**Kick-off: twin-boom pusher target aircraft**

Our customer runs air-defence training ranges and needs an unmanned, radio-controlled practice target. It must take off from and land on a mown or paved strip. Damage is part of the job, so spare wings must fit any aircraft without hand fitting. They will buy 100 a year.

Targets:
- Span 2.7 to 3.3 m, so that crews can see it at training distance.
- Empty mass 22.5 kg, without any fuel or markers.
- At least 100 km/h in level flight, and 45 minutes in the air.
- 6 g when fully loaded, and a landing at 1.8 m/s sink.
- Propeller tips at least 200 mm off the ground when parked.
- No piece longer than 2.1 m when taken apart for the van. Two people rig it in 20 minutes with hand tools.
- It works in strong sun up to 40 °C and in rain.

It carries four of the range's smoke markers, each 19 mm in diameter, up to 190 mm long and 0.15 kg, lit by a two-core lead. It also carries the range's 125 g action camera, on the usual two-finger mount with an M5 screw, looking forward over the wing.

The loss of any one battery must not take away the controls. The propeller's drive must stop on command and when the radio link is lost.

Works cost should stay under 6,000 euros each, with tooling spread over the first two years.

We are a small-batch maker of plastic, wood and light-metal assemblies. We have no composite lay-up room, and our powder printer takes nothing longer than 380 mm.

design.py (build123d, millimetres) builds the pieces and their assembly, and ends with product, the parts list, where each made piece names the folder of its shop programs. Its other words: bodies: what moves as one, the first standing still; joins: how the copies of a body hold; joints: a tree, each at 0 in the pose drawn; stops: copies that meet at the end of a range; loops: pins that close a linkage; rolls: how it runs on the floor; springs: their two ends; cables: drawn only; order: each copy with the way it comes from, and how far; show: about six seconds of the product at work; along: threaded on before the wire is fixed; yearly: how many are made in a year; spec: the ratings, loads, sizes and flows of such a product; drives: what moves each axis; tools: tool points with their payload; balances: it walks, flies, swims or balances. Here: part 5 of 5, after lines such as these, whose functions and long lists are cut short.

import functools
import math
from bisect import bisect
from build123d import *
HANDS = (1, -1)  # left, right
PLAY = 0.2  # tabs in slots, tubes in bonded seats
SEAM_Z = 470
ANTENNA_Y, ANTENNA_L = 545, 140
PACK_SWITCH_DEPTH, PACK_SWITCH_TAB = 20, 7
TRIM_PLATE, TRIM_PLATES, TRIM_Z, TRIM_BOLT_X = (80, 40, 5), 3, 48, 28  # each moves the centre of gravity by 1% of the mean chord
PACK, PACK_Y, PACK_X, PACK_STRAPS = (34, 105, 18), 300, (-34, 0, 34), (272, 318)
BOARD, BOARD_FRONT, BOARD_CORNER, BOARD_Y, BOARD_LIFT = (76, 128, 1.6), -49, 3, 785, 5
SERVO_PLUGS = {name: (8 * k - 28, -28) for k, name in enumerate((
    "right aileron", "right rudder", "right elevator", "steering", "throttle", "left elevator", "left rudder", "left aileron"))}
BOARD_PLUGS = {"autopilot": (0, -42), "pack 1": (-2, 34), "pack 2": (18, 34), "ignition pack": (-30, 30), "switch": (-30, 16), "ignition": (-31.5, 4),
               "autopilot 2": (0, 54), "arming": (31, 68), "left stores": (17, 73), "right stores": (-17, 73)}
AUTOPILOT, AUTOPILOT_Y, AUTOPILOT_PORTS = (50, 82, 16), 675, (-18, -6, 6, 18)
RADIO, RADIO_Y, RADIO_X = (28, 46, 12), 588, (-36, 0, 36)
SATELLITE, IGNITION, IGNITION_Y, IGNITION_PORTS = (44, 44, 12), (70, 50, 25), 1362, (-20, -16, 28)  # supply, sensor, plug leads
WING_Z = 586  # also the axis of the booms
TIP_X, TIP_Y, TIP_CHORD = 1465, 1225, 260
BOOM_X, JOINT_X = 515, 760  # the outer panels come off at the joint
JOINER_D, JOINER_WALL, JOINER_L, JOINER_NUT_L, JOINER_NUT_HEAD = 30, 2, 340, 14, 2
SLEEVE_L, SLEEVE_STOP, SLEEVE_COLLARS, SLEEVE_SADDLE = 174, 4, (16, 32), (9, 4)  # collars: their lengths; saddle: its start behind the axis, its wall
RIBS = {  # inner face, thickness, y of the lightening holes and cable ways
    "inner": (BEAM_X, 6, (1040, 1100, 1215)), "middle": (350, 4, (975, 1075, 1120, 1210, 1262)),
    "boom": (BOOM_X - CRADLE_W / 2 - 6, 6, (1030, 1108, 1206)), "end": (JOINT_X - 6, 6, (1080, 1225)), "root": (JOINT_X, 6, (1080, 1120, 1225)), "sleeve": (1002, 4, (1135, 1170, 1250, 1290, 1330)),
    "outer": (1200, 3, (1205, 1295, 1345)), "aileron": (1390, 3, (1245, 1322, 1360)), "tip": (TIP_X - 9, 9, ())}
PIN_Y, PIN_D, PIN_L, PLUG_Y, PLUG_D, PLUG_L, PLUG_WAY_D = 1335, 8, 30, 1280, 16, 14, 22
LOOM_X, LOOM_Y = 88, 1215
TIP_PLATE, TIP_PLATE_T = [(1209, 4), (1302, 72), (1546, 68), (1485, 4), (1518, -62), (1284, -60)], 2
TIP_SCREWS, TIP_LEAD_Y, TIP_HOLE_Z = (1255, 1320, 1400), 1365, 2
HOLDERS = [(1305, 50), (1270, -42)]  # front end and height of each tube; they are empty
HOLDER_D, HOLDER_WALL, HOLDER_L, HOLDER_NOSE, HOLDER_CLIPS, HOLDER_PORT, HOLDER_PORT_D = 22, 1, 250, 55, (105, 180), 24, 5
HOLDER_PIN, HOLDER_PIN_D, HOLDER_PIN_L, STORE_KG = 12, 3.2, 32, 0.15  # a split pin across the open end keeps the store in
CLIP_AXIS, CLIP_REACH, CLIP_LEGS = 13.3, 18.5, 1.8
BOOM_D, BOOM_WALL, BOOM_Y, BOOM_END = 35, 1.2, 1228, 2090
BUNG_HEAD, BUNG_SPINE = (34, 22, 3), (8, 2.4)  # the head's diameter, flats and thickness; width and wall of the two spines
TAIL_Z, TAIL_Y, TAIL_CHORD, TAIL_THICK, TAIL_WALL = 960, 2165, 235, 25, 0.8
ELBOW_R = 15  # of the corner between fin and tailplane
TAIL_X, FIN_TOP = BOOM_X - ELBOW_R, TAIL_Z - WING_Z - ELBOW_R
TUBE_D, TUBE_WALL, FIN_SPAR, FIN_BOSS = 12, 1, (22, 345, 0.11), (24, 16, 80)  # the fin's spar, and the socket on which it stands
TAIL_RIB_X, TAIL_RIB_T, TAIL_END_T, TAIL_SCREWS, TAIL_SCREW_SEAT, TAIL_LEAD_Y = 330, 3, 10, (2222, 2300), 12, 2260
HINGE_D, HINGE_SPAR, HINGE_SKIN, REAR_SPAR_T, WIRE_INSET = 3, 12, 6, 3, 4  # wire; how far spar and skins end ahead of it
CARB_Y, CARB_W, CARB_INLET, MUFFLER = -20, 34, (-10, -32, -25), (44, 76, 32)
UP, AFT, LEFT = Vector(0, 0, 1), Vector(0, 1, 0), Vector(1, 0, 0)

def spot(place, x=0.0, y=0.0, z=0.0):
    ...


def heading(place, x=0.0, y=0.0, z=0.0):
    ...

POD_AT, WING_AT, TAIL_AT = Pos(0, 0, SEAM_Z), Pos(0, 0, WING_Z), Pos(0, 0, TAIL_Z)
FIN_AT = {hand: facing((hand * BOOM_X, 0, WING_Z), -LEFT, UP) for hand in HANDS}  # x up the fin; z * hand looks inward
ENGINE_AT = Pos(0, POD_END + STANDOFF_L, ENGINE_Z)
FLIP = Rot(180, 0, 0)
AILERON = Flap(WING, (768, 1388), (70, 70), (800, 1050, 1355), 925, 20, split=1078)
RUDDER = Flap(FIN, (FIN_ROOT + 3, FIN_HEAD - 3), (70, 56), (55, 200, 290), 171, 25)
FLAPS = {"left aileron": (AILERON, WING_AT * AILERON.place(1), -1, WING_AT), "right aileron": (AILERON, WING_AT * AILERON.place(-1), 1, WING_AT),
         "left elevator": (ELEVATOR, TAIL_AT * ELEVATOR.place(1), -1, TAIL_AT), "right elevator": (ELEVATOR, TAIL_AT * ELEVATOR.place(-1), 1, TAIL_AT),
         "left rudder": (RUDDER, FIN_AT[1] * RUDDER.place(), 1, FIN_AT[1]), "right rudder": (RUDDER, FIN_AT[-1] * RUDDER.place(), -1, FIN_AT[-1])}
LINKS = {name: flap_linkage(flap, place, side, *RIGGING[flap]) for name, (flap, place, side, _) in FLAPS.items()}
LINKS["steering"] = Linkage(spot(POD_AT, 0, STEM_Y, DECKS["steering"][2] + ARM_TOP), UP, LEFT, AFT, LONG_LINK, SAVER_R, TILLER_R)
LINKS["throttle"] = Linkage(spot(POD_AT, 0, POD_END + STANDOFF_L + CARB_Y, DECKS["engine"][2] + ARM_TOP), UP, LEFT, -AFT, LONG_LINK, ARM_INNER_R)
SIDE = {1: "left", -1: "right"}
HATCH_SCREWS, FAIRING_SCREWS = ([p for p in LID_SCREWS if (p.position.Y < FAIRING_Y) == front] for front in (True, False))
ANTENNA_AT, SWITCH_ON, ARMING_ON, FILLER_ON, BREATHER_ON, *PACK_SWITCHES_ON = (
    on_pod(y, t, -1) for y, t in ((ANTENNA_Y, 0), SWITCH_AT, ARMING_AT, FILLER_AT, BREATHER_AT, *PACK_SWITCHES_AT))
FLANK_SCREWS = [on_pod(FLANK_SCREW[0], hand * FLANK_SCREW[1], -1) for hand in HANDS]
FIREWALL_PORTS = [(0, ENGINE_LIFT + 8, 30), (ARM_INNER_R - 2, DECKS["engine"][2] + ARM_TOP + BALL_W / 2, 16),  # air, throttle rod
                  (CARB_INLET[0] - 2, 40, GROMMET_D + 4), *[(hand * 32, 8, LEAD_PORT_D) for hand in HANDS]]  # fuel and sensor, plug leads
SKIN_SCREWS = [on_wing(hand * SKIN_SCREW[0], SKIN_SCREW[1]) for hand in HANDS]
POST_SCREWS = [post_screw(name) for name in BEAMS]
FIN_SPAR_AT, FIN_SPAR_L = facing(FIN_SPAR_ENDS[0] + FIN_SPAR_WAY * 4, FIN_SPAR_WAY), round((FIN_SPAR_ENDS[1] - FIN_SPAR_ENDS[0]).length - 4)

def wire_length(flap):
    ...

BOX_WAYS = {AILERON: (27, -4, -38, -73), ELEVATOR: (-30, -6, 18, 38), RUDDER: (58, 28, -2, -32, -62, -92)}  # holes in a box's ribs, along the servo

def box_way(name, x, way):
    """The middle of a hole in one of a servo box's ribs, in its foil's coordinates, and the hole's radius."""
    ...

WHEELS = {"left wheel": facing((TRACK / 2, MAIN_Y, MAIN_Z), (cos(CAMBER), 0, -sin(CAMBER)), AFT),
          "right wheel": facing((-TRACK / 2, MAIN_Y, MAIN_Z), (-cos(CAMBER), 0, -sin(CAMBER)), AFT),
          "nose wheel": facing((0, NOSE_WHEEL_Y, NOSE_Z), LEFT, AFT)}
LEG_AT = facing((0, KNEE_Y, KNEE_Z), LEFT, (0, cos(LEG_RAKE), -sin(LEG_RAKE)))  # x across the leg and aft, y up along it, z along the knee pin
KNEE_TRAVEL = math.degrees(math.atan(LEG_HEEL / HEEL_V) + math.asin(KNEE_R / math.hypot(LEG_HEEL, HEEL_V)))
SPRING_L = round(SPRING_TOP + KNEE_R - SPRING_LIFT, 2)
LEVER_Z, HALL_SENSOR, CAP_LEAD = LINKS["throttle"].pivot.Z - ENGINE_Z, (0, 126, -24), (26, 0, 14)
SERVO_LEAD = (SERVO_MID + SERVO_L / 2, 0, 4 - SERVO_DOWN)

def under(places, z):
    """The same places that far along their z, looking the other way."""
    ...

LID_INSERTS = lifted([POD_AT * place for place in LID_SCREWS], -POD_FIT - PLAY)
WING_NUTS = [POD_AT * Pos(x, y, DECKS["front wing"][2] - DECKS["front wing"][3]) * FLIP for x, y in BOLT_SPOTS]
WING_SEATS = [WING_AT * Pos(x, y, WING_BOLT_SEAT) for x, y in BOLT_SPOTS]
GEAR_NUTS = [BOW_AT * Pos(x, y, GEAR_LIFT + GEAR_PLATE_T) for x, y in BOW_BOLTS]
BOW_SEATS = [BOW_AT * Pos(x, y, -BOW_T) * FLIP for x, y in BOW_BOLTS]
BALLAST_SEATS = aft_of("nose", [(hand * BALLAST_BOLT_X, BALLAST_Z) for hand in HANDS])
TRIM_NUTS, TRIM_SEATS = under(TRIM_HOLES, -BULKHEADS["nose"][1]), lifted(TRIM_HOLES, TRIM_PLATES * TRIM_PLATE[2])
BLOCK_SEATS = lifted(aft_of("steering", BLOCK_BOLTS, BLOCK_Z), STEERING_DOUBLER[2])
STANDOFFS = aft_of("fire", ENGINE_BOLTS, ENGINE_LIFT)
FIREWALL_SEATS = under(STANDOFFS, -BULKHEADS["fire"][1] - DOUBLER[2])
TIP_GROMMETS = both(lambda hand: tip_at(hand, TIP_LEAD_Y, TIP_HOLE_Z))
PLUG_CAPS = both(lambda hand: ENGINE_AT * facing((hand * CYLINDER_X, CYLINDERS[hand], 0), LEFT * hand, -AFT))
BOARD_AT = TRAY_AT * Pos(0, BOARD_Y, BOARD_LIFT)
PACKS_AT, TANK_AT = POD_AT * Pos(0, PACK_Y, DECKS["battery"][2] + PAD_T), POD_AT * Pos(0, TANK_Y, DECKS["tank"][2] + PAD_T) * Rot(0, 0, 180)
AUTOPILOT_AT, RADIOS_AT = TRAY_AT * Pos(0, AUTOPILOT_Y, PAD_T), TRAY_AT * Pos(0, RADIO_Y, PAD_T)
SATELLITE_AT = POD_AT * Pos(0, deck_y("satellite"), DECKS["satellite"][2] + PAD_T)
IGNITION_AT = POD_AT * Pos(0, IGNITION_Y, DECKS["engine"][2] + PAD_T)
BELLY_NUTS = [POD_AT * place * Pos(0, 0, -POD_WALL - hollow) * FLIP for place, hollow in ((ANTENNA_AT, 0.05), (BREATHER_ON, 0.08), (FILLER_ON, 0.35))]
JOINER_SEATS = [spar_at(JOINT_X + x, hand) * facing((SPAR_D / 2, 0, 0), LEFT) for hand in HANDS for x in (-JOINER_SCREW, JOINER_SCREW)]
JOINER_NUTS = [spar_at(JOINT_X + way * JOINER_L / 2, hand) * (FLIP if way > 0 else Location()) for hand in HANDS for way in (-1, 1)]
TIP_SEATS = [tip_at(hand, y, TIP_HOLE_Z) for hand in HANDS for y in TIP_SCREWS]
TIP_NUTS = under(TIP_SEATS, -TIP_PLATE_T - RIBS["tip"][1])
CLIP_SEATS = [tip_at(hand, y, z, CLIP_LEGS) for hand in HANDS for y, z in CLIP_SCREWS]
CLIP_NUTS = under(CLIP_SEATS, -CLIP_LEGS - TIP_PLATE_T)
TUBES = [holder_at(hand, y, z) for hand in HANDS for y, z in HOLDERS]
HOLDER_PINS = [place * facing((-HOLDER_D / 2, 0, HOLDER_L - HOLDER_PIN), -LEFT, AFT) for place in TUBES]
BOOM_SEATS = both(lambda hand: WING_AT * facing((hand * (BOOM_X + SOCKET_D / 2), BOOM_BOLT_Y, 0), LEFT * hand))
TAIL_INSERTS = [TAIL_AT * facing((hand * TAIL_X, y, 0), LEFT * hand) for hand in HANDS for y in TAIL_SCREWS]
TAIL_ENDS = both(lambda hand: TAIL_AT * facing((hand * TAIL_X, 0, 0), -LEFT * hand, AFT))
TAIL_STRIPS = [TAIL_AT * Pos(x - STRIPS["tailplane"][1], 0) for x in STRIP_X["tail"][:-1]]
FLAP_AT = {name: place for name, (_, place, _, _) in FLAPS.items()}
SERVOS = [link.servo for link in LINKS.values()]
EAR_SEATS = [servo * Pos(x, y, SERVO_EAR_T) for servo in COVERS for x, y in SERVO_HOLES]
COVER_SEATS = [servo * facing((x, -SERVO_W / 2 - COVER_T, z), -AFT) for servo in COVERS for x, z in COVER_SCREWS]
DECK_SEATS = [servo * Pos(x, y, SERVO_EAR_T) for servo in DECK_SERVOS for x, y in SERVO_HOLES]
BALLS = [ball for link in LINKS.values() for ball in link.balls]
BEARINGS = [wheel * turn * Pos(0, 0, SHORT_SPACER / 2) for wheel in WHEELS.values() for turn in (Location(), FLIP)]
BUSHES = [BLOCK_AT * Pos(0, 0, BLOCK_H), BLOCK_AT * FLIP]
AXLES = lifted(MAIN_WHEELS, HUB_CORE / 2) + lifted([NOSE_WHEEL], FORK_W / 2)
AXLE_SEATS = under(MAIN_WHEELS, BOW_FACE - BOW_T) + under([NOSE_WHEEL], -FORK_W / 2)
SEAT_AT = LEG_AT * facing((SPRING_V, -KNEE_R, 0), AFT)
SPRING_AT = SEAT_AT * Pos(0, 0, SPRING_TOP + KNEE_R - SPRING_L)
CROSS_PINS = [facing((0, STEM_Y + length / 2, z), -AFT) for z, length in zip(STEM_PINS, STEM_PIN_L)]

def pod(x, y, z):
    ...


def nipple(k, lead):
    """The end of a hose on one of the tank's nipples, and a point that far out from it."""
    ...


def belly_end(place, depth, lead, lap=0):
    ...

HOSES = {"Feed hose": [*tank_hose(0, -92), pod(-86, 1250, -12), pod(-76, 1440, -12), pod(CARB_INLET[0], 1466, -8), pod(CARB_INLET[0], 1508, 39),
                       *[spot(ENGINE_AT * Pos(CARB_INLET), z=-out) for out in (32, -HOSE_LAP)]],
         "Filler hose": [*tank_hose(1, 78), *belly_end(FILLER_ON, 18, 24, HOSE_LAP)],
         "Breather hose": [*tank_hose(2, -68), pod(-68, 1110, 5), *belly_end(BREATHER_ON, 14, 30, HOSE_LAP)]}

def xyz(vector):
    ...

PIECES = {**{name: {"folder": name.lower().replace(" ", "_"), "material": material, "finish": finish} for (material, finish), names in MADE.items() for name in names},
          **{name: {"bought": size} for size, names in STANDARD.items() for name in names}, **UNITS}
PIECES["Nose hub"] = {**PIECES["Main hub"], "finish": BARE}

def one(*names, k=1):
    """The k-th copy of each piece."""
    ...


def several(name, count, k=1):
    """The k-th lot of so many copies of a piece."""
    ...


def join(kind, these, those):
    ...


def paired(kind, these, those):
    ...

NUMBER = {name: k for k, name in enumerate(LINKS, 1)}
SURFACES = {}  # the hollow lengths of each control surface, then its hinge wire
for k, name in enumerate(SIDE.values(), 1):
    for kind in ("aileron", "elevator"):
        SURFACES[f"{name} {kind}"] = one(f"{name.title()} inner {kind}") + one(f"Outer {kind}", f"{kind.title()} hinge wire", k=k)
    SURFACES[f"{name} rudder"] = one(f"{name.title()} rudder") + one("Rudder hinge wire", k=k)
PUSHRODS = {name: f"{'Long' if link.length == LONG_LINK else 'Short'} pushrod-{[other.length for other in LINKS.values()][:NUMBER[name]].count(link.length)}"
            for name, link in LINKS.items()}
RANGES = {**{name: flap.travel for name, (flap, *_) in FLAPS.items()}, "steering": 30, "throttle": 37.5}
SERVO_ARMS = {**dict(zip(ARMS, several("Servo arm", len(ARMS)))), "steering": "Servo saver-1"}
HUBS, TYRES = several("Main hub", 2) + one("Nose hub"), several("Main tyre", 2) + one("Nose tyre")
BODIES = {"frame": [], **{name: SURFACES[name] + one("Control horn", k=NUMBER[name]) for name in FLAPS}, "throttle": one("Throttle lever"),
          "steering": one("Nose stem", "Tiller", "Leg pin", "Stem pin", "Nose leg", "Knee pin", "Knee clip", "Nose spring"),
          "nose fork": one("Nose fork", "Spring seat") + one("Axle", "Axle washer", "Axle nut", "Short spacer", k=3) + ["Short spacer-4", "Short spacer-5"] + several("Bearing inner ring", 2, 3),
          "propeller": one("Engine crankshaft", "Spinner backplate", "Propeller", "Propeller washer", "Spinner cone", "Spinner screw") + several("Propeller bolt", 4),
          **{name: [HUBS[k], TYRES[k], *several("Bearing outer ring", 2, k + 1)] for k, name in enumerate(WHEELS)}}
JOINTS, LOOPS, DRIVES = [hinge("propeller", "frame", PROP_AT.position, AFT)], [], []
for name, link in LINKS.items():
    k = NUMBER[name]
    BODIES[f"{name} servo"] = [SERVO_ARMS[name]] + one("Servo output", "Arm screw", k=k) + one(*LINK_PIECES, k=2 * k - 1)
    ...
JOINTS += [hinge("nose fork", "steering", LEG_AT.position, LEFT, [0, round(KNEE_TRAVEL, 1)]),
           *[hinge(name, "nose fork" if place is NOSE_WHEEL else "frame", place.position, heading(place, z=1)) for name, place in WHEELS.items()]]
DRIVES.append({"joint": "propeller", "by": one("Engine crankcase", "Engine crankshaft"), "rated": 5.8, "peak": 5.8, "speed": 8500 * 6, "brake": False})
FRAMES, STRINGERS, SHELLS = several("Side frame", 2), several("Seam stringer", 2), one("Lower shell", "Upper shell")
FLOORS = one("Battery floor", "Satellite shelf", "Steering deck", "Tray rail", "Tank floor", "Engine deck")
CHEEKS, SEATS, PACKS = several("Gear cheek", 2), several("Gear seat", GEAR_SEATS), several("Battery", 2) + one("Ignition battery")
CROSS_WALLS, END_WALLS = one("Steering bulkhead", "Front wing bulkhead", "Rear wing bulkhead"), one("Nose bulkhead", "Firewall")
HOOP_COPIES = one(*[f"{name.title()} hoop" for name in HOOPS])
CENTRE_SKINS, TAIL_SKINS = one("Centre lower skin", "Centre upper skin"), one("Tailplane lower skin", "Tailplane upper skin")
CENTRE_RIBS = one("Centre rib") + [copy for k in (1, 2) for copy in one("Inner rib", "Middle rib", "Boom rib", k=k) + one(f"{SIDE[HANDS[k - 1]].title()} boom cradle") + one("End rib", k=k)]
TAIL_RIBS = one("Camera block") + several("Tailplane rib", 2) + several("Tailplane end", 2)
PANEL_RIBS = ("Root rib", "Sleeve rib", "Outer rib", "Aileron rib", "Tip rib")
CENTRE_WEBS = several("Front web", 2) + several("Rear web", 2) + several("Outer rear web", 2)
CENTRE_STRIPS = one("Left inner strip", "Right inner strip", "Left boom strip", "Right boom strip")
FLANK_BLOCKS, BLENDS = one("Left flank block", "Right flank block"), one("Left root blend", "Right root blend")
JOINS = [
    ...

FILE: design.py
    *join("tie", several("Battery strap", 2), PACKS[1:] + one("Battery floor")), *join("tie", several("Tank strap", 2), one("Fuel tank", "Tank floor")),
    *join("glue", one("Battery floor"), several("Battery stop", 2)), *join("press", one("Engine crankcase"), several("Plug cap", 2)),
    *join("press", one("Steering block"), several("Steering bush", 2)), *join("press", one("Nose fork"), one("Spring seat")),
    *paired("press", one("Leg pin", "Stem pin"), one("Nose leg", "Tiller")), *join("press", one("Nose stem"), one("Leg pin", "Stem pin")),
    *[row for k, hub in enumerate(HUBS, 1) for row in join("press", [hub], several("Bearing outer ring", 2, k))], *paired("glue", HUBS, TYRES),
    *join("glue", one("Spar tube"), CENTRE_RIBS + several("Wing joiner", 2)), *paired("press", several("Loom plug", 4), several("Loom socket", 4)),
    *join("glue", CENTRE_SKINS, CENTRE_RIBS + CENTRE_WEBS + CENTRE_STRIPS + one("Front beam", "Rear beam")), *join("glue", CENTRE_SKINS[:1], CENTRE_SKINS[1:]),
    *join("glue", one("Front beam", "Rear beam"), CENTRE_RIBS[:1] + several("Inner rib", 2)), *join("press", one("Front beam"), several("Beam insert", 2)),
    *paired("press", one("Front beam", "Rear beam"), several("Post insert", 2)),
    *join("glue", one("Tailplane spar", "Elevator spar") + TAIL_SKINS, TAIL_RIBS + several("Elevator servo box", 2)),
    *join("glue", TAIL_SKINS, one("Tailplane spar", "Elevator spar") + several("Tailplane strip", len(TAIL_STRIPS))), *join("glue", TAIL_SKINS[:1], TAIL_SKINS[1:]),
    *join("clamp", one("Camera foot"), one("Camera")),
    *join("snap", one("Firewall"), one("Hose grommet") + several("Lead grommet", 2)), *paired("snap", several("Tip plate", 2), several("Tip grommet", 2)),
    *[row for k, (name, fitting) in enumerate(zip(HOSES, ("Carburettor", "Fuel filler", "Tank breather")), 1)
      for row in join("press", one(name), one("Fuel tank", fitting)) + join("clamp", one(name), several("Hose clip", 2, k))],
    *[row for name in FLAPS for row in join("glue", SURFACES[name][:1], SURFACES[name][1:] + one("Control horn", k=NUMBER[name]))],
    # The glue in these threads is medium thread lock, which a key undoes; on the engine it is a grade for 300 C
    *[row for name, k in NUMBER.items() for row in join("glue", [PUSHRODS[name]], several("Ball link", 2, k))],
    *[row for screw in ("Firewall screw", "Engine screw") for row in paired("glue", several(screw, 4), several("Engine standoff", 4))],
    *join("glue", one("Engine crankcase"), several("Muffler screw", 4)), *join("glue", one("Engine crankshaft"), several("Propeller bolt", 4) + one("Spinner screw")),
    *join("glue", one("Steering block"), several("Block screw", 4)), *join("glue", one("Ballast"), several("Ballast screw", 2)),
    *paired("glue", several("Bow bolt", 4), several("Gear tee nut", 4)), *paired("glue", several("Tip screw", 6), several("Tip tee nut", 6)),
    *paired("glue", several("Joiner screw", 4), several("Joiner nut", 4)), *paired("glue", several("Arm screw", len(LINKS)), several("Servo output", len(LINKS)))]
for k, name in enumerate((name.title() for name in SIDE.values()), 1):
    panel_skins, fin_skins = one(f"{name} lower skin", f"{name} upper skin"), one(f"{name} fin inner skin", f"{name} fin outer skin")
    fin_ends, caps, sleeve_block = one("Fin foot", k=k) + one(f"{name} fin head"), several("Spar cap", 2, k), one(f"{name} sleeve block")
    JOINS += [
        *join("glue", one("Wing plate", k=k), several("Wing tee nut", 2, k)), *join("glue", one("Inner rib", "Middle rib", "Boom rib", k=k), one("Front web", "Rear web", k=k)),
        *join("glue", one(f"{name} boom cradle"), one("Boom rib", "Boom socket", "Outer rear web", k=k)), *join("glue", one("End rib", k=k), one("Front web", "Outer rear web", "Loom socket", k=k)),
        *join("glue", one("Wing joiner", k=k), several("Joiner nut", 2, k)),
        *join("glue", one("Joiner sleeve", k=k), one("Root rib", k=k)), *join("glue", sleeve_block, one("Joiner sleeve", "Root rib", "Main web", k=k) + caps),
        *join("glue", one("Main web", k=k) + caps, one(*PANEL_RIBS[1:4], k=k)), *join("glue", one("Main web", k=k), caps),
        *join("glue", one("Root rib", k=k), one("Incidence pin", k=k)), *join("glue", one("Tip rib", k=k), several("Tip tee nut", 3, k)),
        *join("glue", panel_skins, one(*PANEL_RIBS, "Aileron spar", k=k) + sleeve_block + one(f"{name} root strip", f"{name} tip strip", f"{name} aileron servo box")),
        *paired("glue", panel_skins[::-1], caps), *join("glue", panel_skins[:1], panel_skins[1:]),
        *join("glue", one("Aileron spar", k=k), one(*PANEL_RIBS[1:3], k=k) + one(f"{name} aileron servo box")),
        *join("glue", one("Aileron spar", k=k), several("Hinge lug", 3, k)), *join("glue", one("Elevator spar"), several("Hinge lug", 3, k + 2)),
        *join("glue", one("Rudder spar", k=k), several("Hinge lug", 3, k + 4)),
        *paired("glue", several("Holder tube", 2, k), several("Holder nose", 2, k)),
        *paired("press", several("Holder tube", 2, k), several("Holder pin", 2, k)),
        *[row for n in (2 * k - 1, 2 * k) for row in join("clamp", one("Holder tube", k=n), several("Clip liner", 2, n))],
        *join("glue", one("Boom", k=k), one("Boom bung", "Fin foot", k=k)), *join("glue", one("Boom bung", k=k), one("Loom plug", k=k + 2)),
        *join("glue", fin_ends, one("Fin spar", "Rudder spar", k=k) + fin_skins), *join("glue", fin_skins, one("Rudder spar", "Fin strip", k=k)),
        *join("glue", one(f"{name} rudder servo box"), fin_skins + one("Fin spar", "Rudder spar", k=k)), *join("glue", fin_skins[:1], fin_skins[1:]),
        *join("press", one("Tailplane end", k=k), several("Tailplane insert", 2, k))]


# ================================================================ product: order of assembly
def put(copies, way=None, travel=0):
    return [{"put": copies, **({"from": xyz(way), "travel": travel} if travel else {})}]


def steered(copies, *moves):
    return [{"put": copies, "path": [xyz(move) for move in moves]}]


def fit(name, places, travel=40, count=None, k=1):
    """The k-th lot of copies, each along the z of its own place."""
    count = count or len(places)
    return [step for copy, place in zip(several(name, count, k), places[(k - 1) * count:]) for step in put([copy], heading(place, z=1), travel)]


def group(name, *parts):
    return [{"group": name, "steps": [step for part in parts for step in part]}]


def built(name, way, travel, *parts):
    """Built aside, then put in as one."""
    return group(name, *parts) + put([f"@{name}"], way, travel)


def bolted(washer, screw, seats, travel=60):
    return fit(washer, seats, travel) + fit(screw, seats, travel)


def servo_unit(name):
    k = NUMBER[name]
    return group(f"{name} servo", put(one("Servo case", "Servo output", k=k)), put([SERVO_ARMS[name]], LINKS[name].axis, 20), fit("Arm screw", SERVOS, 20, 1, k))


def rod_steps(name):
    link, k = LINKS[name], NUMBER[name]
    ends = [put(one("Ball link", "Link ball", k=2 * k - 1 + n), -heading(ball, x=1), 20) for n, ball in enumerate(link.balls)]
    rod_way = {"steering": (UP * 10, AFT * 95, UP * 120), "throttle": (UP, AFT * -90, UP * 120)}.get(name, (link.axis * 20,))
    inside, outside = (UP * -7, LEFT * (9.5 if name == "steering" else 22), UP * 150), (link.axis * -20,)
    nut_ways = {"steering": (inside, inside), "throttle": (inside, outside)}.get(name, (outside, outside))
    return (group(f"{name} rod", put([PUSHRODS[name]]), *ends) + steered([f"@{name} rod"], *rod_way) + fit("Link screw", BALLS, 40, 2, k)
            + [step for nut, way in zip(several("Link nut", 2, k), nut_ways) for step in steered([nut], *way)])


def surface_steps(name):
    """The surface goes on with its lugs; then the servo on its cover; then the rod."""
    (flap, place, side, _), servo, k = FLAPS[name], LINKS[name].servo, NUMBER[name]
    *lengths, wire = SURFACES[name]
    return (group(name, put(lengths[:1]), *[put([length], heading(place, z=1), 40) for length in lengths[1:]], put(one("Control horn", k=k), heading(place, y=side), 20),
                  put(several("Hinge lug", 3, k), heading(place, x=-1), 30), put([wire], heading(place, z=1), wire_length(flap) + 20))
            + steered([f"@{name}"], heading(place, x=REAR_SPAR_T + PLAY), AFT * 100) + servo_unit(name)
            + built(f"{name} cover", heading(servo, y=-1), 40, put(one("Servo cover", k=k)), put([f"@{name} servo"], heading(servo, y=1), 50), fit("Servo screw", EAR_SEATS, 30, 4, k))
            + fit("Cover screw", COVER_SEATS, 20, 4, k) + rod_steps(name))


def deck_servo_steps(name):
    k = NUMBER[name] - len(FLAPS)
    return servo_unit(name) + put([f"@{name} servo"], UP, 150) + fit("Deck screw", DECK_SEATS, 30, 4, k)


def wheel_steps(name, k, way, travel):
    axis = heading(WHEELS[name], z=1)
    bearings = [put(one("Bearing inner ring", "Bearing outer ring", k=n), heading(BEARINGS[n - 1], z=1), 20) for n in (2 * k - 1, 2 * k)]
    spacers = [put(one("Short spacer", k=n), axis * sign, 20) for n, sign in ((4, 1), (5, -1)) if k == 3] or [put(one("Long spacer", k=k), -axis, 20)]
    return (built(name, way, travel, put([HUBS[k - 1]]), put([TYRES[k - 1]], axis, 40), bearings[0], put(one("Short spacer", k=k), -axis, 30), bearings[1], *spacers)
            + fit("Axle", AXLES, 60, 1, k) + fit("Axle washer", AXLE_SEATS, 30, 1, k) + fit("Axle nut", AXLE_SEATS, 30, 1, k))

def panel_steps(hand, k):
    out, name = LEFT * hand, SIDE[hand].title()
    holders = [built(f"holder {n}", out, 40, put(one("Holder tube", k=n)), put(one("Holder nose", k=n), -AFT, 30),
                     *[put(one("Clip band", "Clip liner", k=m), AFT, HOLDER_L) for m in (2 * n - 1, 2 * n)]) for n in (2 * k - 1, 2 * k)]
    upper_cap, lower_cap = several("Spar cap", 2, k)
    return (group(f"{name} tip rib", put(one("Tip rib", k=k)), fit("Tip tee nut", TIP_NUTS, 20, 3, k)) + put(one("Loom plug", k=k), out, 30)
            + built(f"{name} panel", out, 300, put(one(f"{name} sleeve block")), put(one("Joiner sleeve", k=k), -out, SLEEVE_L + 20), put(one("Root rib", k=k), -out, 30),
                    put(one("Main web", k=k), UP, 60), put(one(*PANEL_RIBS[1:4], k=k), -UP, 60), put([upper_cap], UP, 30), put([lower_cap], -UP, 30),
                    put(one("Incidence pin", k=k), -out, 40), put(one(f"{name} lower skin"), -UP, 80), put([f"@{name} tip rib"], UP, 60), put(one("Aileron spar", k=k), UP, 60),
                    *[put(one(f"{name} {piece}"), UP, 60) for piece in ("aileron servo box", "root strip", "tip strip")], put(one(f"{name} upper skin"), UP, 80))
            + fit("Joiner screw", JOINER_SEATS, 30, 1, 2 * k) + surface_steps(f"{SIDE[hand]} aileron")
            + built(f"{name} tip plate", out, 30, put(one("Tip plate", k=k)), fit("Tip grommet", TIP_GROMMETS, 20, 1, k)) + fit("Tip screw", TIP_SEATS, 20, 3, k) + holders[0] + holders[1]
            + fit("Clip screw", CLIP_SEATS, 20, 4, k) + fit("Clip nut", CLIP_NUTS, 15, 4, k) + fit("Holder pin", HOLDER_PINS, 50, 2, k))


def fin_steps(hand, k):
    out, name, along = LEFT * hand, SIDE[hand].title(), heading(FIN_AT[hand] * FIN_SPAR_AT, z=1)
    return group(f"{name} fin", put(one("Boom", k=k)), put(one("Boom bung", k=k), -AFT, 250), put(one("Loom plug", k=k + 2), -AFT, 30), put(one("Loom socket", k=k + 2), -AFT, 30),
                 put(one("Fin foot", k=k), AFT, 230), put(one("Fin spar", k=k), along, FIN_BOSS[2] + 20), put(one(f"{name} fin head"), along, 70),
                 put(one(f"{name} rudder servo box"), AFT, 100), put(one("Rudder spar", k=k), AFT, 100), put(one(f"{name} fin inner skin"), -out, 50),
                 put(one("Fin strip", k=k), out, 50), put(one(f"{name} fin outer skin"), out, 50))


def ribs_on_spar(copies, way):
    return [step for copy in copies for step in put([copy], way, JOINT_X + 40)]


POD_STEPS = [
    put(FRAMES[1:]), put(CHEEKS[1:], LEFT, 30), *[built(f"wing plate {k}", LEFT, 30, put(one("Wing plate", k=k)), fit("Wing tee nut", WING_NUTS, 20, 2, k)) for k in (1, 2)],
    built("gear plate", LEFT, 30, put(one("Gear plate")), fit("Gear tee nut", GEAR_NUTS, 20), *[put([seat], -UP, 20) for seat in SEATS[::-1]]),
    put(FLOORS, LEFT, 30), put(one("Tank stop"), LEFT, 30), put(CHEEKS[:1], LEFT, 30), put(FRAMES[:1], LEFT, 30), put(several("Battery stop", 2), UP, 90),
    built("steering bulkhead", -UP, 200, put(CROSS_WALLS[:1]), put(one("Steering doubler"), AFT, 20), put(one("Steering block"), -AFT, 30), fit("Steering bush", BUSHES, 20), bolted("Block washer", "Block screw", BLOCK_SEATS)),
    put(CROSS_WALLS[1:], -UP, 220),
    built("nose", -AFT, 30, put(END_WALLS[:1]), fit("Trim tee nut", TRIM_NUTS, 20), put(one("Ballast"), -AFT, 30), bolted("Ballast washer", "Ballast screw", BALLAST_SEATS)),
    built("firewall", AFT, 40, put(END_WALLS[1:]), put(one("Firewall doubler"), -AFT, 20), put(one("Hose grommet"), AFT, 20),
          put(several("Engine standoff", 4), AFT, 30), bolted("Firewall washer", "Firewall screw", FIREWALL_SEATS)),
    *[built(f"flank block {k}", LEFT * hand, 30, put([FLANK_BLOCKS[k - 1]]), fit("Flank insert", FLANK_SCREWS, 15, 1, k)) for k, hand in enumerate(HANDS, 1)],
    put(STRINGERS[:1], LEFT, 100), put(STRINGERS[1:], -LEFT, 100), deck_servo_steps("steering"), deck_servo_steps("throttle"),
    put(one("Tank pad", "Battery pad") + several("Tank end pad", 2), UP, 250), *[put([copy], UP, 250) for copy in one("Fuel tank") + PACKS],
    [{"put": several("Tank strap", 2) + several("Battery strap", 2), "in_place": "tied"}],
    built("belly", -UP, 220, put(SHELLS[:1]), fit("Antenna", [ANTENNA_AT]), fit("Tank breather", [BREATHER_ON]), fit("Fuel filler", [FILLER_ON]),
          fit("Fitting nut", BELLY_NUTS[:2]), fit("Filler nut", BELLY_NUTS[2:]), fit("Ignition switch", [SWITCH_ON * FLIP]), fit("Arming switch", [ARMING_ON * FLIP]),
          fit("Switch nut", [SWITCH_ON, ARMING_ON]), fit("Pack switch", under(PACK_SWITCHES_ON, 0)), fit("Pack switch nut", PACK_SWITCHES_ON)),
    fit("Flank screw", FLANK_SCREWS, 20), put(one("Nose cap"), UP, 80)]
GEAR_STEPS = [
    built("nose leg", -UP, 260, put(one("Nose leg")), put(one("Nose stem"), UP, 50), fit("Leg pin", CROSS_PINS[:1], 40),
          put(one("Nose spring"), heading(LEG_AT, y=-1), SPRING_L + 10),
          built("nose fork", heading(LEG_AT, y=-1), 60, put(one("Nose fork")), fit("Spring seat", [SEAT_AT], 30)),
          put(one("Knee pin"), LEFT, 50), put(one("Knee clip"), heading(LEG_AT, x=-1), 20)),
    put(one("Tiller"), UP, 120), steered(one("Stem pin"), AFT * 20, UP * 150), rod_steps("steering"), wheel_steps("nose wheel", 3, -UP, 100),
    put(one("Main gear bow"), -UP, 50), bolted("Bow washer", "Bow bolt", BOW_SEATS),
    *[wheel_steps(f"{SIDE[hand]} wheel", k, LEFT * hand, 50) for k, hand in enumerate(HANDS, 1)]]
ENGINE_STEPS = [
    put(one("Engine crankcase", "Engine crankshaft", "Carburettor", "Throttle lever"), AFT, 120), fit("Engine screw", STANDOFFS, 150), fit("Plug cap", PLUG_CAPS, 30),
    put(several("Muffler", 2), -UP, 30), put(several("Muffler screw", 4), -UP, 60), rod_steps("throttle"),
    put(one("Ignition pad"), UP, 60), put(one("Ignition module"), UP, 60), put(several("Lead grommet", 2), AFT, 20),
    *[[{"put": one(name), "in_place": "threaded"}, {"put": several("Hose clip", 2, k), "along": f"{name}-1"}] for k, name in enumerate(HOSES, 1)]]
EQUIPMENT_STEPS = [
    built("tray", UP, 130, put(one("Equipment tray")), put(several("Board spacer", 4), UP, 20), put(one("Distribution board"), UP, 20),
          put(several("Board screw", 4), UP, 30), put(several("Board nut", 4), -UP, 20), put(one("Autopilot pad", "Radio pad"), UP, 20),
          put(one("Autopilot", "Telemetry radio") + several("Receiver", 2), UP, 30)),
    put(several("Tray screw", 4), UP, 130), put(one("Satellite pad"), UP, 30), put(one("Satellite receiver"), UP, 30),
    built("deck", UP, 200, put(SHELLS[1:]), put(HOOP_COPIES, -UP, 150), fit("Hoop insert", LID_INSERTS, 15)),
    *[steered([copy], AFT * 70, UP * 150) for copy in several("Trim plate", TRIM_PLATES) + several("Trim screw", 2)]]
WING_STEPS = [
    built("centre wing", UP, 150, put(one("Spar tube")), ribs_on_spar(CENTRE_RIBS[:6], LEFT), ribs_on_spar(CENTRE_RIBS[6:], -LEFT), put(CENTRE_WEBS, UP, 80),
          *[put(one("Loom socket", k=k), LEFT * hand, 30) for k, hand in enumerate(HANDS, 1)], put(several("Boom socket", 2), AFT, 170),
          put(CENTRE_SKINS[:1], -UP, 100), put(one("Front beam", "Rear beam"), UP, 100), fit("Beam insert", SKIN_SCREWS, 20), fit("Post insert", POST_SCREWS, 15),
          *[put([strip], UP, 60) for strip in CENTRE_STRIPS], put(CENTRE_SKINS[1:], UP, 100), fit("Skin screw", SKIN_SCREWS, 20), put(BLENDS, -AFT, 130)),
    bolted("Wing washer", "Wing bolt", WING_SEATS, 100),
    *[built(f"joiner {k}", LEFT * hand, JOINER_L / 2 + 20, put(one("Wing joiner", k=k)), fit("Joiner nut", under(JOINER_NUTS, 0), 30, 2, k))
      + fit("Joiner screw", JOINER_SEATS, 30, 1, 2 * k - 1) + panel_steps(hand, k) for k, hand in enumerate(HANDS, 1)]]
TAIL_STEPS = [
    *[fin_steps(hand, k) for k, hand in enumerate(HANDS, 1)],
    built("tail", AFT, 300, put(one("Tailplane spar")), fit("Tailplane end", under(TAIL_ENDS, 0)), put(TAIL_RIBS[:3] + several("Elevator servo box", 2), AFT, 40),
          fit("Tailplane insert", TAIL_INSERTS, 20), put(one("Elevator spar"), AFT, 30), put(TAIL_SKINS[:1], -UP, 50),
          *[put([strip], UP, 40) for strip in several("Tailplane strip", len(TAIL_STRIPS))], put(TAIL_SKINS[1:], UP, 50),
          put(["@Left fin"], LEFT, 40), put(["@Right fin"], -LEFT, 40), fit("Tailplane screw", TAIL_INSERTS, 40)),
    fit("Boom bolt", BOOM_SEATS, 60), fit("Boom nut", under(BOOM_SEATS, 0), 20), *[surface_steps(name) for name in list(FLAPS)[2:]],
    put(one("Camera foot"), UP, 20), put(several("Foot screw", 2), UP, 50), put(several("Foot nut", 2), -UP, 20),
    put(one("Camera"), UP, 30), put(one("Camera screw"), LEFT, 40), put(one("Camera nut"), -LEFT, 20)]
LAST_STEPS = [
    *[put(one(name), AFT, 60) for name in ("Spinner backplate", "Propeller", "Propeller washer")], put(several("Propeller bolt", 4), AFT, 70),
    put(one("Spinner cone"), AFT, 100), put(one("Spinner screw"), AFT, 80),
    put(one("Wing fairing"), UP, 80), fit("Fairing screw", FAIRING_SCREWS + POST_SCREWS, 20), put(one("Hatch"), UP, 120), fit("Hatch screw", HATCH_SCREWS, 20)]


# ================================================================ product: cables
def cable(d, finish, *corners, cores=0):
    """Straight runs through the corners, each rounded to a little over three diameters."""
    points, cores = [Vector(corner) for corner in corners], cores or CORES.get(finish)
    ways = [(b - a).normalized() for a, b in zip(points, points[1:])]
    through = [(points[0], ways[0])]
    for corner, before, after in zip(points[1:], ways, ways[1:]):
        reach = max(3.2 * d * math.tan(math.radians(before.get_angle(after)) / 2), d)
        through += [(corner - before * reach, before), (corner + after * reach, after)]
    return {"d": d, "finish": finish, **({"cores": cores} if cores else {}), "through": [["frame", xyz(point), xyz(way)] for point, way in through + [(points[-1], ways[-1])]]}


def port(place, size, x, end, lead=0):
    """The mouth of a unit's socket, or a point that far out from it."""
    return spot(place, x, end * (size[1] / 2 + lead), size[2] / 2)


def riser(plug, z):
    """From a plug on the board straight up to a lane."""
    foot = spot(BOARD_AT, *{**SERVO_PLUGS, **BOARD_PLUGS}[plug], BOARD[2])
    return [foot, pod(foot.X, foot.Y, z)]


def servo_end(name, lead=18):
    return [spot(LINKS[name].servo, SERVO_LEAD[0] + out, *SERVO_LEAD[1:]) for out in (lead, 0)]


def wing_loom(hand, kind, lane):
    """From the board along a side bay, up into the wing and out through the ribs. The tail's leads lie in a fold, so that their socket draws out to the boom's mouth."""
    foot, top = riser(f"{SIDE[hand]} {kind}", 16 + 4 * lane)
    x, y, z = hand * LOOM_X, LOOM_Y - 4 * lane, WING_Z + 3
    back, front, over = FOLD_Y[1] - 4 * lane, FOLD_Y[0] - 4 * lane, top.Z + 28 - 8 * lane
    run = [(y, top.Z)] if kind == "aileron" else [(back, top.Z), (back, over), (front, over), (front, top.Z + 48), (y, top.Z + 48)]
    return [foot, top, (x, top.Y, top.Z), *[(x, *corner) for corner in run], (x, y, z), (hand * 380, y, z)]


def box_pass(name, x):
    """A point on either side of a servo box, in line with the holes in its ribs; the one toward the root is the first."""
    first, last = sorted((spot(FLAPS[name][3], *box_way(name, x, way)[0]) for way in (1, -1)), key=lambda point: abs(point.X) + point.Z)
    step = (last - first).normalized() * 12
    return [first - step, last + step]


def side_cables(hand):
    name, wing, fin = SIDE[hand], lambda x, y, z=TIP_HOLE_Z: (hand * x, y, WING_Z + z), lambda up, y, z=0: spot(FIN_AT[hand], up, y, hand * z)
    holes, inside, outside = [(RIBS[rib][0], RIBS[rib][2][-1]) for rib in ("sleeve", "outer", "aileron")], JOINT_X - PLUG_L, JOINT_X + PLUG_L
    boom_y, stores_x, port_x, port_z = BOOM_Y - BUNG_HEAD[2], LOOM_X - 5, hand * FIREWALL_PORTS[3][0], FIREWALL_PORTS[3][1]
    boom = lambda z: [fin(0, boom_y + PLUG_L, z), fin(0, 1290, z), fin(9, 1380, z), fin(9, BOOM_END + 16, z), fin(45, BOOM_END + 42, z)]
    elevator_lead, tip_x = servo_end(f"{name} elevator", 28), TIP_X + TIP_PLATE_T + CLIP_AXIS
    return [
        cable(3, LOOM, *wing_loom(hand, "aileron", -1), wing(450, 1211, 12), wing(570, 1211, 12), wing(690, PLUG_Y + 3), wing(inside, PLUG_Y + 3)),
        cable(3, "grey rubber", *riser(f"{name} stores", 32), pod(hand * 36, 832, 32), pod(hand * stores_x, 832, 32), pod(hand * stores_x, LOOM_Y, 32), wing(stores_x, LOOM_Y, 8),
              wing(380, LOOM_Y, 8), wing(450, 1207, 12), wing(572, 1207, 12), wing(695, PLUG_Y - 3), wing(inside, PLUG_Y - 3)),
        # The panel's leads have 130 mm of slack: its plug is mated by hand before the panel is pushed home
        cable(3, LOOM, wing(outside, PLUG_Y), wing(798, PLUG_Y), wing(798, 1330), wing(822, 1330), wing(822, 1222),
              box_pass(f"{name} aileron", BOX_WAYS[AILERON][0])[0], *servo_end(f"{name} aileron")),
        *[cable(3, LOOM, *wing_loom(hand, kind, lane), wing(450, 1200 - 4 * lane, 0), wing(BOOM_X + 2 - 4 * (1 - lane), 1200 - 4 * lane, 0), wing(BOOM_X + 2 - 4 * (1 - lane), boom_y - PLUG_L, 0))
          for lane, kind in enumerate(("rudder", "elevator"))],
        cable(3, LOOM, *boom(2), box_pass(f"{name} rudder", BOX_WAYS[RUDDER][1])[0], *servo_end(f"{name} rudder")),
        cable(3, LOOM, *boom(-2), *box_pass(f"{name} rudder", BOX_WAYS[RUDDER][4]), fin(296, TAIL_LEAD_Y), fin(FIN_TOP + ELBOW_R - 1, TAIL_LEAD_Y, 1), (hand * 450, TAIL_LEAD_Y, TAIL_Z),
              (hand * 400, elevator_lead[0].Y, TAIL_Z), *elevator_lead),
        *[cable(2.5, "grey rubber", *[wing(x, at, TIP_HOLE_Z + 2.5 * lane) for x, at in ((outside, PLUG_Y), (808, PLUG_Y), (808, 1205), (838, 1205), (838, 1320))],
                *[point + UP * lane for point in box_pass(f"{name} aileron", BOX_WAYS[AILERON][-1])],
                *[wing(x, at, TIP_HOLE_Z + lane) for x, at in (*[(x + 12, at) for x, at in holes], (1430, TIP_LEAD_Y), (tip_x, TIP_LEAD_Y), (tip_x, y + HOLDER_PORT))],
                wing(tip_x, y + HOLDER_PORT, z - math.copysign(HOLDER_D / 2, z)), cores=2)
          for y, z in HOLDERS for lane in [math.copysign(1.4, z)]],
        cable(5, "black rubber", *[port(IGNITION_AT, IGNITION, hand * IGNITION_PORTS[2], 1, lead) for lead in (0, 16)], pod(hand * 42, 1436, 66), pod(hand * 42, 1492, 66),
              *[pod(port_x, y, port_z) for y in (1512, 1568)], *[spot(PLUG_CAPS[HANDS.index(hand)], CAP_LEAD[0] + out, *CAP_LEAD[1:]) for out in (24, 0)])]


def pack_lead(hand, x, lane):
    """From a pack out through the frame's first window, and aft along the floor of a side bay, far from the compass."""
    mouth, turn = (port(PACKS_AT, PACK, x, -1, lead) for lead in (0, 18))
    return [mouth, turn, (hand * 67, turn.Y, SEAM_Z + 8 * lane), pod(hand * 74, 310, 8 * lane - 22), pod(hand * 80, 420, 8 * lane - 22)]


def switch_end(k, end):
    """At the front (-1) or rear (1) terminal of a pack's switch."""
    return [spot(POD_AT * PACK_SWITCHES_ON[k], end * PACK_SWITCH_TAB, 0, -PACK_SWITCH_DEPTH - out) for out in (20, 0)]


LOOM, BAY_X, FOLD_Y = "#b4321e rubber", 76, (950, 1110)
CORES = {LOOM: 3, "red rubber": 2, "grey rubber": 4, "black rubber": 2}  # servo leads, pack leads, signal leads, screened leads
CABLES = [
    *side_cables(1), *side_cables(-1),
    cable(3, LOOM, *pack_lead(-1, PACK_X[0], 0), pod(-80, 700, -22), pod(-80, 730, 30), pod(-40, 790, 30), *riser("ignition pack", 30)[::-1], cores=2),
    cable(5, "red rubber", *pack_lead(1, PACK_X[2], 0), pod(80, 490, -22), *switch_end(0, -1)),
    cable(5, "red rubber", *pack_lead(1, PACK_X[1], 1), pod(72, 500, -4), pod(72, 560, -4), *switch_end(1, -1)),
    *[cable(5, "red rubber", *switch_end(k, 1)[::-1], pod(96 - 10 * k, 575 + 60 * k, 32), pod(96 - 10 * k, 740 - 30 * k, 32), pod(40, 790 - 22 * k, 32), *riser(plug, 32)[::-1])
      for k, plug in enumerate(("pack 2", "pack 1"))],
    cable(3, LOOM, *riser("steering", 24), pod(38, 700, 24), pod(38, 700, -43), *servo_end("steering", 80)),
    cable(3, LOOM, *riser("throttle", 24), pod(BAY_X, BOARD_Y + 5, 24), pod(BAY_X, 1481, 22), *servo_end("throttle")),
    cable(3, LOOM, *riser("switch", 24), pod(-100, BOARD_Y + 16, 26), pod(-95, 690, 20), *belly_end(SWITCH_ON, 18, 25), cores=2),
    cable(3, LOOM, *riser("arming", 38), pod(46, 824, 38), pod(108, 824, 38), pod(104, 740, 16), *belly_end(ARMING_ON, 18, 20), cores=2),
    cable(3, LOOM, *riser("ignition", 20), pod(-BAY_X, BOARD_Y + 4, 20), pod(-BAY_X, 1319, 20), pod(IGNITION_PORTS[0], 1319, 20),
          *[port(IGNITION_AT, IGNITION, IGNITION_PORTS[0], -1, lead) for lead in (18, 0)], cores=2),
    cable(2, "grey rubber", *[port(AUTOPILOT_AT, AUTOPILOT, 0, 1, lead) for lead in (0, 12)], pod(0, 728, 12), *riser("autopilot", 12)[::-1], cores=16),
    cable(2, "grey rubber", *[port(AUTOPILOT_AT, AUTOPILOT, -12, 1, lead) for lead in (0, 12)], pod(-12, 728, 42), *riser("autopilot 2", 42)[::-1], cores=8),
    *[cable(2, "grey rubber", *[port(RADIOS_AT, RADIO, x, 1, lead) for lead in (0, 6)], *[port(AUTOPILOT_AT, AUTOPILOT, AUTOPILOT_PORTS[k], -1, lead) for lead in (6, 0)])
      for x, k in zip(RADIO_X, (0, 1, 3))],
    cable(2, "grey rubber", *[port(SATELLITE_AT, SATELLITE, 0, 1, lead) for lead in (0, 15)], pod(14, 605, 14), *[port(AUTOPILOT_AT, AUTOPILOT, AUTOPILOT_PORTS[2], -1, lead) for lead in (10, 0)]),
    cable(2.5, "black rubber", *[port(RADIOS_AT, RADIO, 0, -1, lead) for lead in (0, 13)], pod(0, 552, 14), pod(-90, 552, 14), pod(-90, ANTENNA_Y, -50), *belly_end(ANTENNA_AT, 9, 39)),
    cable(2, "black rubber", *[port(IGNITION_AT, IGNITION, IGNITION_PORTS[1], 1, lead) for lead in (0, 13)], pod(-18, 1495, 58), pod(-16, 1520, 42), pod(-16, 1600, 42),
          *[spot(ENGINE_AT * Pos(HALL_SENSOR), z=-out) for out in (24, 0)], cores=3)]


def deflect(share, *names):
    """The joint values that put the trailing edges that far toward their horns."""
    return {name: round(share * RANGES[name] * math.copysign(1, LINKS[name].axis.cross(heading(FLAP_AT[name], x=1)).dot(LINKS[name].out)), 1) for name in names}


product = {
    "name": "Twin-boom pusher target aircraft, fixed wing",
    "yearly": 100,
    "pieces": PIECES,
    "bodies": BODIES,
    "joins": JOINS,
    "joints": JOINTS,
    "loops": LOOPS,
    "stops": [{"joint": "nose fork", "at": at, "between": one("Nose fork", "Nose leg")} for at in (0, round(KNEE_TRAVEL, 1))],
    "springs": [{"copy": "Nose spring-1", "from": ["nose fork", xyz(SPRING_AT.position)], "to": ["steering", xyz(spot(SPRING_AT, z=SPRING_L))]}],
    "rolls": {"along": xyz(-AFT), "wheels": [[name, tyre] for name, tyre in zip(WHEELS, TYRES)]},
    "drives": DRIVES,
    "tools": [{"on": copy, "at": xyz(spot(place, z=HOLDER_L / 2)), "payload_kg": STORE_KG} for copy, place in zip(several("Holder tube", len(TUBES)), TUBES)],
    "balances": True,
    # Servo rail, 7.4 V: two 3 Ah packs of 50 A, each by 2 x 4 mm2 through its own outside switch, which the minus core passes by, to a 50 A plug, and through its own 50 A ideal diode on the distribution board.
    #   Eight servos take 4 A each at stall, 32 A in all; each has its driver and potentiometer inside, and a lead of 3 x 0.5 mm2 from its own 6 A fuse.
    #   Aileron leads pass the plugs at the panel joints; rudder and elevator leads pass the plugs at the booms' front ends.
    #   The autopilot takes 1.1 A with the two receivers, the satellite receiver and the telemetry radio, to which it feeds 5 V. It has two feeds, each from its own 2.6 A fuse:
    #   one in the flat cable that brings nine of its outputs, one in the cable that brings four more and takes it the voltage of each pack.
    # Stores, 7.4 V, 2 A, one at a time: a fuse, the outside arming switch, a low-side driver on the board for each holder, four cores to each panel plug, two on to each holder.
    # Ignition rail, 7.4 V, 0.8 A: the third pack, which cuts out at 5 A, a 2 A fuse, the outside switch, the board's isolating cut-off relay, the ignition module, two plug leads;
    #   the Hall sensor times it. Pack, switch and module have plugs that fit no other socket.
    #   The ignition switch stops the engine and the pack switches stop the servos. The cut-off opens on command, and on loss of signal or of the servo rail.
    # There are no brakes. The camera runs on its own cell.
    # Each lead is drawn up to its socket, without its plug and its ties; a servo's own lead and its extension are drawn as one
    "cables": CABLES,
    "order": [step for stage in (POD_STEPS, GEAR_STEPS, ENGINE_STEPS, EQUIPMENT_STEPS, WING_STEPS, TAIL_STEPS, LAST_STEPS) for part in stage for step in part],
    "show": [
        {"move": {"propeller": 720, "throttle": -RANGES["throttle"], "steering": 25, **deflect(1, "left aileron", "left rudder"), **deflect(-1, "right aileron", "right rudder"),
                  **deflect(1, "left elevator", "right elevator")}, "seconds": 1.2},
        {"move": {"propeller": 1800, "steering": -25, **deflect(-1, "left aileron", "left rudder", "left elevator", "right elevator"), **deflect(1, "right aileron", "right rudder")}, "seconds": 1.4},
        {"move": {"propeller": 3240, "throttle": RANGES["throttle"], "steering": 0, "nose fork": 12, "roll": 200, **deflect(0, *FLAPS)}, "seconds": 1.2},
        {"move": {"propeller": 7200, "nose fork": 0, "roll": 1500, **deflect(-0.7, "left elevator", "right elevator")}, "seconds": 2.2, "steady": True}],
    "spec": {"size": [3000, 2400, 1045], "grams": 22500,
             "volts": 7.4, "run_hours": 0.75,
             "flows": [{"of": "petrol", "in": xyz(spot(POD_AT * FILLER_ON, z=-8)), "out": xyz(spot(ENGINE_AT * Pos(CARB_INLET), z=4)), "bore": 2},
                       {"of": "air", "in": xyz(spot(POD_AT * BREATHER_ON, z=-4)), "out": xyz(nipple(2, -12)[1]), "bore": 2}]}}
